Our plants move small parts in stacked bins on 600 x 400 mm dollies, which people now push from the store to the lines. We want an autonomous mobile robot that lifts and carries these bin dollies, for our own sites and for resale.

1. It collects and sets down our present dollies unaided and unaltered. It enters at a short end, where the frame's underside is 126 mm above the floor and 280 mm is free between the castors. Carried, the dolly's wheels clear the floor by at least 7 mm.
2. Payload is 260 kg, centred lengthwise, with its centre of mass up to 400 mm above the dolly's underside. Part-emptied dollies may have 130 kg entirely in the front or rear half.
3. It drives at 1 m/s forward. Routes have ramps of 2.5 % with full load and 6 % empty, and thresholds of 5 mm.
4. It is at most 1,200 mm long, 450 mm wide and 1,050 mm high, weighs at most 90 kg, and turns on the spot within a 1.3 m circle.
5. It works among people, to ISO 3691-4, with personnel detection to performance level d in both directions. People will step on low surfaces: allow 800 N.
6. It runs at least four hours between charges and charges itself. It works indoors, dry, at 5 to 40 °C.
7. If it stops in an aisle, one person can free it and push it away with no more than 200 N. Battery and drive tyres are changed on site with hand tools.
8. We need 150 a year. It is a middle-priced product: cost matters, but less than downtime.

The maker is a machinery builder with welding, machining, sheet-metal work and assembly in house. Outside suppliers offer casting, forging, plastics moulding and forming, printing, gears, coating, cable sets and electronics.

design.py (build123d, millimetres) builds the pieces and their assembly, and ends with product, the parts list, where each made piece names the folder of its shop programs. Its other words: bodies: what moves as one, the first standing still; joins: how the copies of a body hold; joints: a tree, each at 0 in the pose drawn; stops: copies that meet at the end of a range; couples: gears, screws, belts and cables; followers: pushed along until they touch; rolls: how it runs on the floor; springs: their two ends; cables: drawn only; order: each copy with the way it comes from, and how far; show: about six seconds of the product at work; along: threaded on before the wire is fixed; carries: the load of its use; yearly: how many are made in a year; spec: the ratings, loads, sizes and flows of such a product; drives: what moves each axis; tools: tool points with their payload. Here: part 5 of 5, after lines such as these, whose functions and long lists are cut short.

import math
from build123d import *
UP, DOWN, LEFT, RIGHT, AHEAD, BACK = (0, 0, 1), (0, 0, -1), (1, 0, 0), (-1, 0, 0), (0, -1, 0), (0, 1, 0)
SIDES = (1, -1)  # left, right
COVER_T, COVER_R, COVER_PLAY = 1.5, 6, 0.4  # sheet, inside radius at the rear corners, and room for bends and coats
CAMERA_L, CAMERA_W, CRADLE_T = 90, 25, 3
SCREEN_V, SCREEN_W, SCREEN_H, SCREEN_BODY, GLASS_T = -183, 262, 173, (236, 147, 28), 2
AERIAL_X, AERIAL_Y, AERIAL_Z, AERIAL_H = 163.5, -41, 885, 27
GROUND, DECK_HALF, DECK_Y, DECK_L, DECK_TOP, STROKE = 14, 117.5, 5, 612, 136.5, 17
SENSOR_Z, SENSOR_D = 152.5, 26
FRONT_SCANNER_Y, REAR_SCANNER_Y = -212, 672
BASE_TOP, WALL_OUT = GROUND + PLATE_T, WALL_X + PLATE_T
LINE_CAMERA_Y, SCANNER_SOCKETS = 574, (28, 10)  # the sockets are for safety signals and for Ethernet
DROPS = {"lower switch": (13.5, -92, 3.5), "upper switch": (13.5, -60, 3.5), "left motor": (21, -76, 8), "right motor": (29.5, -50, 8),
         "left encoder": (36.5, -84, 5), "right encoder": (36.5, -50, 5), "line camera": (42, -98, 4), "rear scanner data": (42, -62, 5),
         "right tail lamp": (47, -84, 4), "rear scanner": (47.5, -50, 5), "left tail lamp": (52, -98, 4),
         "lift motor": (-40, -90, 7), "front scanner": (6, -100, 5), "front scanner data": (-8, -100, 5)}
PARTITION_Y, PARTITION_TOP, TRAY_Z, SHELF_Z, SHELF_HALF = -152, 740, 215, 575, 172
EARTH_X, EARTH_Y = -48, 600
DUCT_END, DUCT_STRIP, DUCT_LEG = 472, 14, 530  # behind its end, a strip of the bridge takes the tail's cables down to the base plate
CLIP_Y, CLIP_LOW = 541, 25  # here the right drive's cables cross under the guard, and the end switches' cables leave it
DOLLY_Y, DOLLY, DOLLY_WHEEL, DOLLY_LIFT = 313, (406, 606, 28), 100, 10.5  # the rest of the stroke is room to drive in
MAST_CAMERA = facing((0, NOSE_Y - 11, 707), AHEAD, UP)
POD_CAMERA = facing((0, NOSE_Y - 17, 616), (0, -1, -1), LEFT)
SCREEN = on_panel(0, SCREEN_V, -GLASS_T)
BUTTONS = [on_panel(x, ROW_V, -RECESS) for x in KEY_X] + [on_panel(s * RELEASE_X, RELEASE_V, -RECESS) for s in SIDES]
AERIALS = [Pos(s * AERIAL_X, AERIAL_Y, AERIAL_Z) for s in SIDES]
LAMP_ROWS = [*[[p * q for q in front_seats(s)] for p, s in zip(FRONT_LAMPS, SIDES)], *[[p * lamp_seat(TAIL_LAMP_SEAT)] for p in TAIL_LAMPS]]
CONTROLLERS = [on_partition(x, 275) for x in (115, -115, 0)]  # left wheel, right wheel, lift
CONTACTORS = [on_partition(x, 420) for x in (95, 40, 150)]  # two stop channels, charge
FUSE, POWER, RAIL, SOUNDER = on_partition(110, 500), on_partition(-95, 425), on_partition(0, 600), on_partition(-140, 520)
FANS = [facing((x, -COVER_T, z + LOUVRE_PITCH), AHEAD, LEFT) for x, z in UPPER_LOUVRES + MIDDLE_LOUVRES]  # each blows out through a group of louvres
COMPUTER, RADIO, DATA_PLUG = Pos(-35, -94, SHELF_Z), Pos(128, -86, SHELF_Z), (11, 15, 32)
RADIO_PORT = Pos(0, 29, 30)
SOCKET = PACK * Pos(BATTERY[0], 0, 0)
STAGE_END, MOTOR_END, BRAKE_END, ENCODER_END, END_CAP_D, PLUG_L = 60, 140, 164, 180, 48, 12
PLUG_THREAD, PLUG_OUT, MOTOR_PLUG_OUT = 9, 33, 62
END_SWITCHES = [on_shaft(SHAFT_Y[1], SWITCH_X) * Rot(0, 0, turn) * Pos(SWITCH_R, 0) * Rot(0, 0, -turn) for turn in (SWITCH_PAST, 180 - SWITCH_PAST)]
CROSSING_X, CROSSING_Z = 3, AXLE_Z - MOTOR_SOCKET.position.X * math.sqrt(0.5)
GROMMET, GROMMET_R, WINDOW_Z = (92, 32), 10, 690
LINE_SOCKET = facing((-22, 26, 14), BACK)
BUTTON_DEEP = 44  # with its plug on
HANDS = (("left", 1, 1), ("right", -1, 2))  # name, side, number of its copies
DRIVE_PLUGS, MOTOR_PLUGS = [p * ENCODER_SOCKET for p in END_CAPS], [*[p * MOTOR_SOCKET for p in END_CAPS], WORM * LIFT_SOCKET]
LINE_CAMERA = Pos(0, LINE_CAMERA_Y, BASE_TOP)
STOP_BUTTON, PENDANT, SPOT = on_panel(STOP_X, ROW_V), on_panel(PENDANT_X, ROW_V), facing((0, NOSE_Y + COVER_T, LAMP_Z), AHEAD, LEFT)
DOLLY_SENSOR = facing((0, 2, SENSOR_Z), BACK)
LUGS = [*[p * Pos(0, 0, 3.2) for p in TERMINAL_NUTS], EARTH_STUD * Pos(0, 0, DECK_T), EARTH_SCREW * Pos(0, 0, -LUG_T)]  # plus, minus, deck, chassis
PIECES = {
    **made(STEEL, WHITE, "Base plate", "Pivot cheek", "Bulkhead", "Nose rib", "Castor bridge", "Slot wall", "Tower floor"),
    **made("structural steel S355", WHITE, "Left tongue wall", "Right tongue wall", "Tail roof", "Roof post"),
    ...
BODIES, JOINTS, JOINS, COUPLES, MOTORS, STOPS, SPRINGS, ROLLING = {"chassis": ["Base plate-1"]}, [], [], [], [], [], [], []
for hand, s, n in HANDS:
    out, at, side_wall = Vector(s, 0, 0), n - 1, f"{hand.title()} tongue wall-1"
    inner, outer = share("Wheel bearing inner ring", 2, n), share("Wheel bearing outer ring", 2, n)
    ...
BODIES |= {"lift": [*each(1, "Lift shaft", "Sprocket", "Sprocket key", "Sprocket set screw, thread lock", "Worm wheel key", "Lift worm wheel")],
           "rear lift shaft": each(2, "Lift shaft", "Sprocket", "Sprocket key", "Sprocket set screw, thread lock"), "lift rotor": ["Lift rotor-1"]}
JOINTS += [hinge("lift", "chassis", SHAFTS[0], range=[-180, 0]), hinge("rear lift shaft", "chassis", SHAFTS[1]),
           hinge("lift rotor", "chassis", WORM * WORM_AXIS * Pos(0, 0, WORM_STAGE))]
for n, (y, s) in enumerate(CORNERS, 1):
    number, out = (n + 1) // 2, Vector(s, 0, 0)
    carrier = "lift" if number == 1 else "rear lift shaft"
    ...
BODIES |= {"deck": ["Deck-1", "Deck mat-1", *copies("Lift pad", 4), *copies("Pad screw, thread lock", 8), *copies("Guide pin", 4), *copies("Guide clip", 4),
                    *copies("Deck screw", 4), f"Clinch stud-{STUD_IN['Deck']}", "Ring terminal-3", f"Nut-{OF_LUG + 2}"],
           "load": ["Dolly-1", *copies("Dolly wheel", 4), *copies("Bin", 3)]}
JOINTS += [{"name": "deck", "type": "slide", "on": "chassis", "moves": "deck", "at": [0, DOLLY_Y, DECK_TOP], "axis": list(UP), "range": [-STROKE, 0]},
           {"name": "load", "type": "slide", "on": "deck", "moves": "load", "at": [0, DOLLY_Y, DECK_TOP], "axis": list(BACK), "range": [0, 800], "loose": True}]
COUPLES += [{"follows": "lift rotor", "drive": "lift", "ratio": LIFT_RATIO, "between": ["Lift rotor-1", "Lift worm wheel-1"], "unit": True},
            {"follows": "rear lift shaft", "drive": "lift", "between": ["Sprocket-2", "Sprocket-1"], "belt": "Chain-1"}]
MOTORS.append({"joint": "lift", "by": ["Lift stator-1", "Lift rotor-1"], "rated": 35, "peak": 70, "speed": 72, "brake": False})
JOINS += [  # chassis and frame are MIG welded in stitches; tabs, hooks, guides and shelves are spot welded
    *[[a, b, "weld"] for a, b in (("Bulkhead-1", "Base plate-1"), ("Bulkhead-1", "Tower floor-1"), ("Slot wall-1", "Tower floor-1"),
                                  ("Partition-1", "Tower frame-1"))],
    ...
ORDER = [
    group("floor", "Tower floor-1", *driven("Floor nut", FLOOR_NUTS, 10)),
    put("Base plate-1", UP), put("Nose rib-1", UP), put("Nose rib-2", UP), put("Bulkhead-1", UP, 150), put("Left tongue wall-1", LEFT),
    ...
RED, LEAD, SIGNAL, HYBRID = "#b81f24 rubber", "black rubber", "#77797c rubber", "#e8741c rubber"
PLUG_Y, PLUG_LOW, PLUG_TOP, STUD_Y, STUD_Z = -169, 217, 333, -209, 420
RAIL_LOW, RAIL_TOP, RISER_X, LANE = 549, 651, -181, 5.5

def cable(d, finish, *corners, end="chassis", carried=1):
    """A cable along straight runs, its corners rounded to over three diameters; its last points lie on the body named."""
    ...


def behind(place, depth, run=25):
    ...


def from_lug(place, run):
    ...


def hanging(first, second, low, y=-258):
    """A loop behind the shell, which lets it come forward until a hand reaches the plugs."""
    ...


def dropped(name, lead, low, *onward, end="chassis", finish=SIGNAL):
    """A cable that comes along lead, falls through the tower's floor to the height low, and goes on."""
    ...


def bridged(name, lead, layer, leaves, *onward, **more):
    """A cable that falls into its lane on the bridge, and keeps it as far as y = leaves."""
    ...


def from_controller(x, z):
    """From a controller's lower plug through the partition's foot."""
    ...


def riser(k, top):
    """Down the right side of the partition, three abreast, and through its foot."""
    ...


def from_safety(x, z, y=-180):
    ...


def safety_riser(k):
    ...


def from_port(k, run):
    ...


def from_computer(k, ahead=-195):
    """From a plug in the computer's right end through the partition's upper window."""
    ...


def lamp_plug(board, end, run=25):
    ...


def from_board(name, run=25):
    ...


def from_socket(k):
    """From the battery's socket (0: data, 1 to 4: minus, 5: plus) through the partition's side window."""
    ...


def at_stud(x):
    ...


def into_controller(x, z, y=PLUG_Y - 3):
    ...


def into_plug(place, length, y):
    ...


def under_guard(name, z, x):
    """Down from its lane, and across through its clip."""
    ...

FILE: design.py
def to_tail(name, lead, layer, z, leaves, *onward, **more):
    """A cable that follows the bridge down its rear leg to the height z, and is tied along the switch bracket as far as y = leaves."""
    x, _, d = DROPS[name]
    y = DUCT_LEG + 0.5 + d / 2 + layer * LANE
    return bridged(name, lead, layer, y, (x, y, z), (x, leaves, z), *onward, **more)


def into_front_scanner(x):
    return [(x, y, BASE_TOP + 35) for y in (-100, FRONT_SCANNER_Y + 55 + PLUG_L)]


def into_rear_scanner(x, y):
    return [(x, y, SCANNER_Z), (x, REAR_SCANNER_Y - 40 - PLUG_L, SCANNER_Z)]


SCANNER_Z, LAMP_WAY_Z, LINE_PLUG, TAIL_CROSSING = BASE_TOP + 22, 26, (LINE_CAMERA * LINE_SOCKET).position, 614
CAN_Y, OVER_Z = PLUG_Y + 4, PARTITION_TOP + 12
PANEL_LEADS = [(STOP_BUTTON, 43), (PENDANT, 22), *[(p, BUTTON_DEEP) for p in BUTTONS]]
CABLES = [
    # 48 V
    cable(5, RED, *from_socket(5), (182, -174, 395), (182, -174, 500), (148, -174, 500)),
    cable(5, RED, (86, -170, 487), (86, -170, 460), (105, STUD_Y - 20, 458), *at_stud(105)[::-1]),
    cable(5, RED, *at_stud(85), *at_stud(50)[::-1]),
    *[cable(5, RED, *at_stud(30), (30, STUD_Y - 20, 368), *into_controller(p.position.X - 31, 368)) for p in CONTROLLERS],
    *[cable(5, LEAD, *from_socket(k), *into_controller(p.position.X - 23, 343 + 5 * k)) for k, p in enumerate(CONTROLLERS, 2)],
    cable(4, RED, (72, -172, 500), (45, -172, 500), (45, -180, RAIL_LOW)),
    cable(4, LEAD, *from_socket(1), (60, -200, 348), (6, -200, 385), (6, -200, 480), (30, -190, 520), (30, -190, RAIL_LOW)),
    cable(4, RED, *from_lug(LUGS[0], 12), (58, -36, 187), (150, -110, 187), (150, -200, 187), (176, -229, 240), (176, -229, 380), *at_stud(160)[::-1]),
    cable(4, RED, *at_stud(140), (140, STUD_Y - 20, 462), (100, -170, 466), (100, -170, 487)),
    cable(4, LEAD, *from_lug(LUGS[1], 14), (-48, -60, 192), (38, -120, 192), (38, -140, 187), (38, -205, 187), (58, -205, 230), (58, -205, 375), *into_controller(94, 375)),
    # motors, brakes, encoders and end switches
    bridged("left motor", from_controller(88, 178), 0, 531, *into_plug(MOTOR_PLUGS[0], MOTOR_PLUG_OUT, 531), end="left rocker", finish=HYBRID),
    bridged("left encoder", safety_riser(0), 0, 494, *into_plug(DRIVE_PLUGS[0], PLUG_OUT, 494), end="left rocker"),
    # those of the right drive cross under the chain guard
    bridged("right motor", from_controller(-88, 178), 0, CLIP_Y, *under_guard("right motor", CROSSING_Z, MOTOR_PLUGS[1].position.X),
            MOTOR_PLUGS[1] * Pos(0, 0, MOTOR_PLUG_OUT), end="right rocker", finish=HYBRID),
    bridged("right encoder", safety_riser(1), 1, CLIP_Y, *under_guard("right encoder", CLIP_LOW, DRIVE_PLUGS[1].position.X),
            *into_plug(DRIVE_PLUGS[1], PLUG_OUT, CLIP_Y), end="right rocker"),
    dropped("lift motor", from_controller(-27, 176)[:2], MOTOR_PLUGS[2].position.Z + MOTOR_PLUG_OUT, finish=HYBRID),
    *[bridged(f"{which} switch", from_controller(x, z), layer, DUCT_END + 10, *[(DROPS[f"{which} switch"][0], y, p.position.Z) for y in (CLIP_Y - 15, p.position.Y)],
              p * Pos(0, 0, -22)) for which, p, x, z, layer in zip(("upper", "lower"), END_SWITCHES, (24, 30), (170, 165.5), (1, 0))],
    # safety circuit
    to_tail("rear scanner", safety_riser(2), 1, SCANNER_Z, 598, *into_rear_scanner(SCANNER_SOCKETS[0], 610)),
    dropped("front scanner", safety_riser(3), 125, *into_front_scanner(SCANNER_SOCKETS[0])),
    cable(4, SIGNAL, *safety_riser(4), (0, -62, 176), (0, -35, SENSOR_Z + 8), DOLLY_SENSOR * Pos(0, 0, -24), DOLLY_SENSOR * Pos(0, 0, -11)),
    *[cable(4, SIGNAL, *behind(p, depth), (0.8 * p.position.X, -100, 775), (8 * k - 56, -135, OVER_Z), *from_safety(8 * k - 56, OVER_Z, -198)[::-1])
      for k, (p, depth) in enumerate(PANEL_LEADS)],
    cable(3, SIGNAL, *behind(BUTTONS[0] * Pos(4, 0), BUTTON_DEEP), (0, -50, 770), (183, -66, 700), (183, -66, 250), SOCKET * Pos(27, 13, 35)),  # wakes the battery
    *[cable(4, SIGNAL, (-22 + 5 * k, -198, RAIL_LOW), (-22 + 5 * k, -198, 354), *into_controller(p.position.X + 27, 354)) for k, p in enumerate(CONTROLLERS)],
    *[cable(4.5, SIGNAL, (-10 - 5 * k, -180, RAIL_LOW), (-10 - 5 * k, -180, 478 - 5 * k), (p.position.X, -180, 478 - 5 * k), (p.position.X, -180, STUD_Z + 19))
      for k, p in enumerate(CONTACTORS)],
    # 24 V
    cable(6, LEAD, (62, -198, RAIL_LOW), (62, -198, 520), (-60, -235, 500), *from_board("supply", 45)[::-1]),
    cable(5, LEAD, *from_computer(7), (-113, -210, 560), *from_board("computer", 38)[::-1]),
    cable(4, LEAD, (-70, -198, RAIL_LOW), (-70, -198, 510), *from_board("safety", 38)[::-1]),
    cable(4, LEAD, *behind(SCREEN * Pos(-100, -40), SCREEN_BODY[2], 20), (-100, -235, 560), *from_board("screen", 45)[::-1]),
    *[cable(4, LEAD, *lamp_plug(row[0], -s), *hanging(*loop, 350), *from_board(f"{hand} front lamp", 55)[::-1])
      for (hand, s, n), row, loop in zip(HANDS, LAMP_ROWS, ((120, 60), (-165, -131)))],
    *[cable(2.5, LEAD, *lamp_plug(a, s, 9), *lamp_plug(b, -s, 9)[::-1]) for s, row in zip(SIDES, LAMP_ROWS) for a, b in zip(row, row[1:])],
    *[to_tail(f"{hand} tail lamp", from_board(f"{hand} tail lamp", 32 - 6 * n) + riser(8 + n, 440), 0, LAMP_WAY_Z, *way, *lamp_plug(row[0], -1, 16)[::-1], finish=LEAD)
      for (hand, s, n), row, way in zip(HANDS, LAMP_ROWS[2:], ([630], [TAIL_CROSSING, (-55, TAIL_CROSSING, LAMP_WAY_Z)]))],
    cable(3.5, LEAD, *behind(SPOT, 32 - COVER_T, 20), *hanging(-5, -45, 370), *from_board("spot", 60)[::-1]),
    *[cable(3, LEAD, *[fan * Pos(k * x, 20, 12) for x in (40, 62)], (lane, -70, OVER_Z + 4), (lane, -240, OVER_Z + 4), (lane, -240, 500), *from_board("fans", 50)[::-1])
      for fan, k, lane in zip(FANS, (1, -1, 1), (11, 7.5, 4))],
    cable(2.5, LEAD, SOUNDER * Pos(18, 0, 9), SOUNDER * Pos(40, 0, 9), (-71, -196, 490), *from_board("sounder")[::-1]),
    # data
    cable(5, SIGNAL, *from_computer(2), (-112, -218, 560), *from_board("control", 45)[::-1]),
    to_tail("line camera", from_computer(4, -180) + riser(6, 640), 0, LINE_PLUG.Z, TAIL_CROSSING, (LINE_PLUG.X, TAIL_CROSSING, LINE_PLUG.Z), LINE_PLUG),
    to_tail("rear scanner data", from_computer(5, -180) + riser(7, 640), 1, SCANNER_Z, 598, *into_rear_scanner(SCANNER_SOCKETS[1], 604)),
    dropped("front scanner data", from_computer(6, -180) + riser(8, 640), 125, *into_front_scanner(SCANNER_SOCKETS[1])),
    cable(5, SIGNAL, *from_computer(3, -198), *from_safety(-66, WINDOW_Z + 6, -198)[::-1]),
    *[cable(4, LEAD, *from_computer(k, y), *hanging(14 * k - 142, -72, 580, y), (-72, y, z), *behind(p * Pos(36, 0), CAMERA_W, 30)[::-1])
      for k, p, y, z in ((0, MAST_CAMERA, -251, 743), (1, POD_CAMERA, -264, 668))],
    cable(5, LEAD, *behind(SCREEN * Pos(62, 60), SCREEN_BODY[2], 25), (105, -111, 700), *from_port(9, 18)[::-1]),
    cable(4, SIGNAL, *from_port(10, 15), (102, -77, 660), *[RADIO * RADIO_PORT * Pos(0, 0, DATA_PLUG[2] + up) for up in (23, 0)]),
    cable(3, SIGNAL, *from_port(8, 15), (102, -131, OVER_Z - 6), (60, CAN_Y, OVER_Z - 6), (7.5, CAN_Y, 680), (7.5, CAN_Y, 385), *into_controller(27, 360, CAN_Y)),
    *[cable(3, SIGNAL, *into_controller(27 + s * 4, 346, CAN_Y)[::-1], *into_controller(p.position.X + 27, 346, CAN_Y)) for s, p in zip(SIDES, CONTROLLERS)],
    cable(3, SIGNAL, *from_socket(0)[:-1], (153, -200, 343), (146, -200, 378), *into_controller(146, 378)),
    *[cable(3, LEAD, p * Pos(0, 0, -12), (p.position.X, AERIAL_Y, 670), *[RADIO * Pos(s * 18, 0, z) for z in (95, 40)])
      for p, s in zip(AERIALS, SIDES)],
    # the deck's earthing braid, and the tether of the pendant socket's cap
    cable(2.5, "copper", *from_lug(LUGS[3], 20), (EARTH_X + 6, EARTH_Y - 50, 72), *from_lug(LUGS[2], 20)[::-1], end="deck", carried=3),
    cable(1.5, "nickel", *[PENDANT * Pos(*p) for p in ((0, 0, 17), (0, 0, 26), (-22, 10, 30), (-30, 14, 12), (-22, 9, 1.5), (-14, 5, 1.5))]),
]

product = {
    "name": "Autonomous mobile robot that lifts and carries bin dollies",
    "yearly": 150,
    "pieces": PIECES,
    "bodies": BODIES,
    "joins": JOINS,
    "joints": JOINTS,
    "stops": STOPS,
    "springs": SPRINGS,
    "couples": COUPLES,
    "followers": [{"joint": "deck", "between": ["Lift pad-1", "Cam roller-1"], "toward": -1}],
    "rolls": {"along": list(AHEAD), "wheels": ROLLING},  # it also steers, by the difference of its wheel speeds
    "drives": MOTORS,
    "tools": [{"on": "Deck mat-1", "at": [0, DOLLY_Y, DECK_TOP], "payload_kg": 260}],
    "carries": [{"on": ["Deck mat-1"], "newtons": 2550}],
    "cables": CABLES,
    "order": ORDER,
    "show": [{"move": {"roll": 500}, "seconds": 1}, {"move": {"lift": -103}, "seconds": 1},
             {"move": {"roll": 1260, "load": 760}, "seconds": 1.3}, {"move": {"roll": 500, "load": 0}, "seconds": 1.5},
             {"move": {"lift": 0}, "seconds": 1}, {"light": True, "move": {"roll": 1200}, "seconds": 1}],
    "spec": {"size": [1046, 405, 912], "grams": 75000, "volts": 51.8, "celsius": [5, 40]},
}
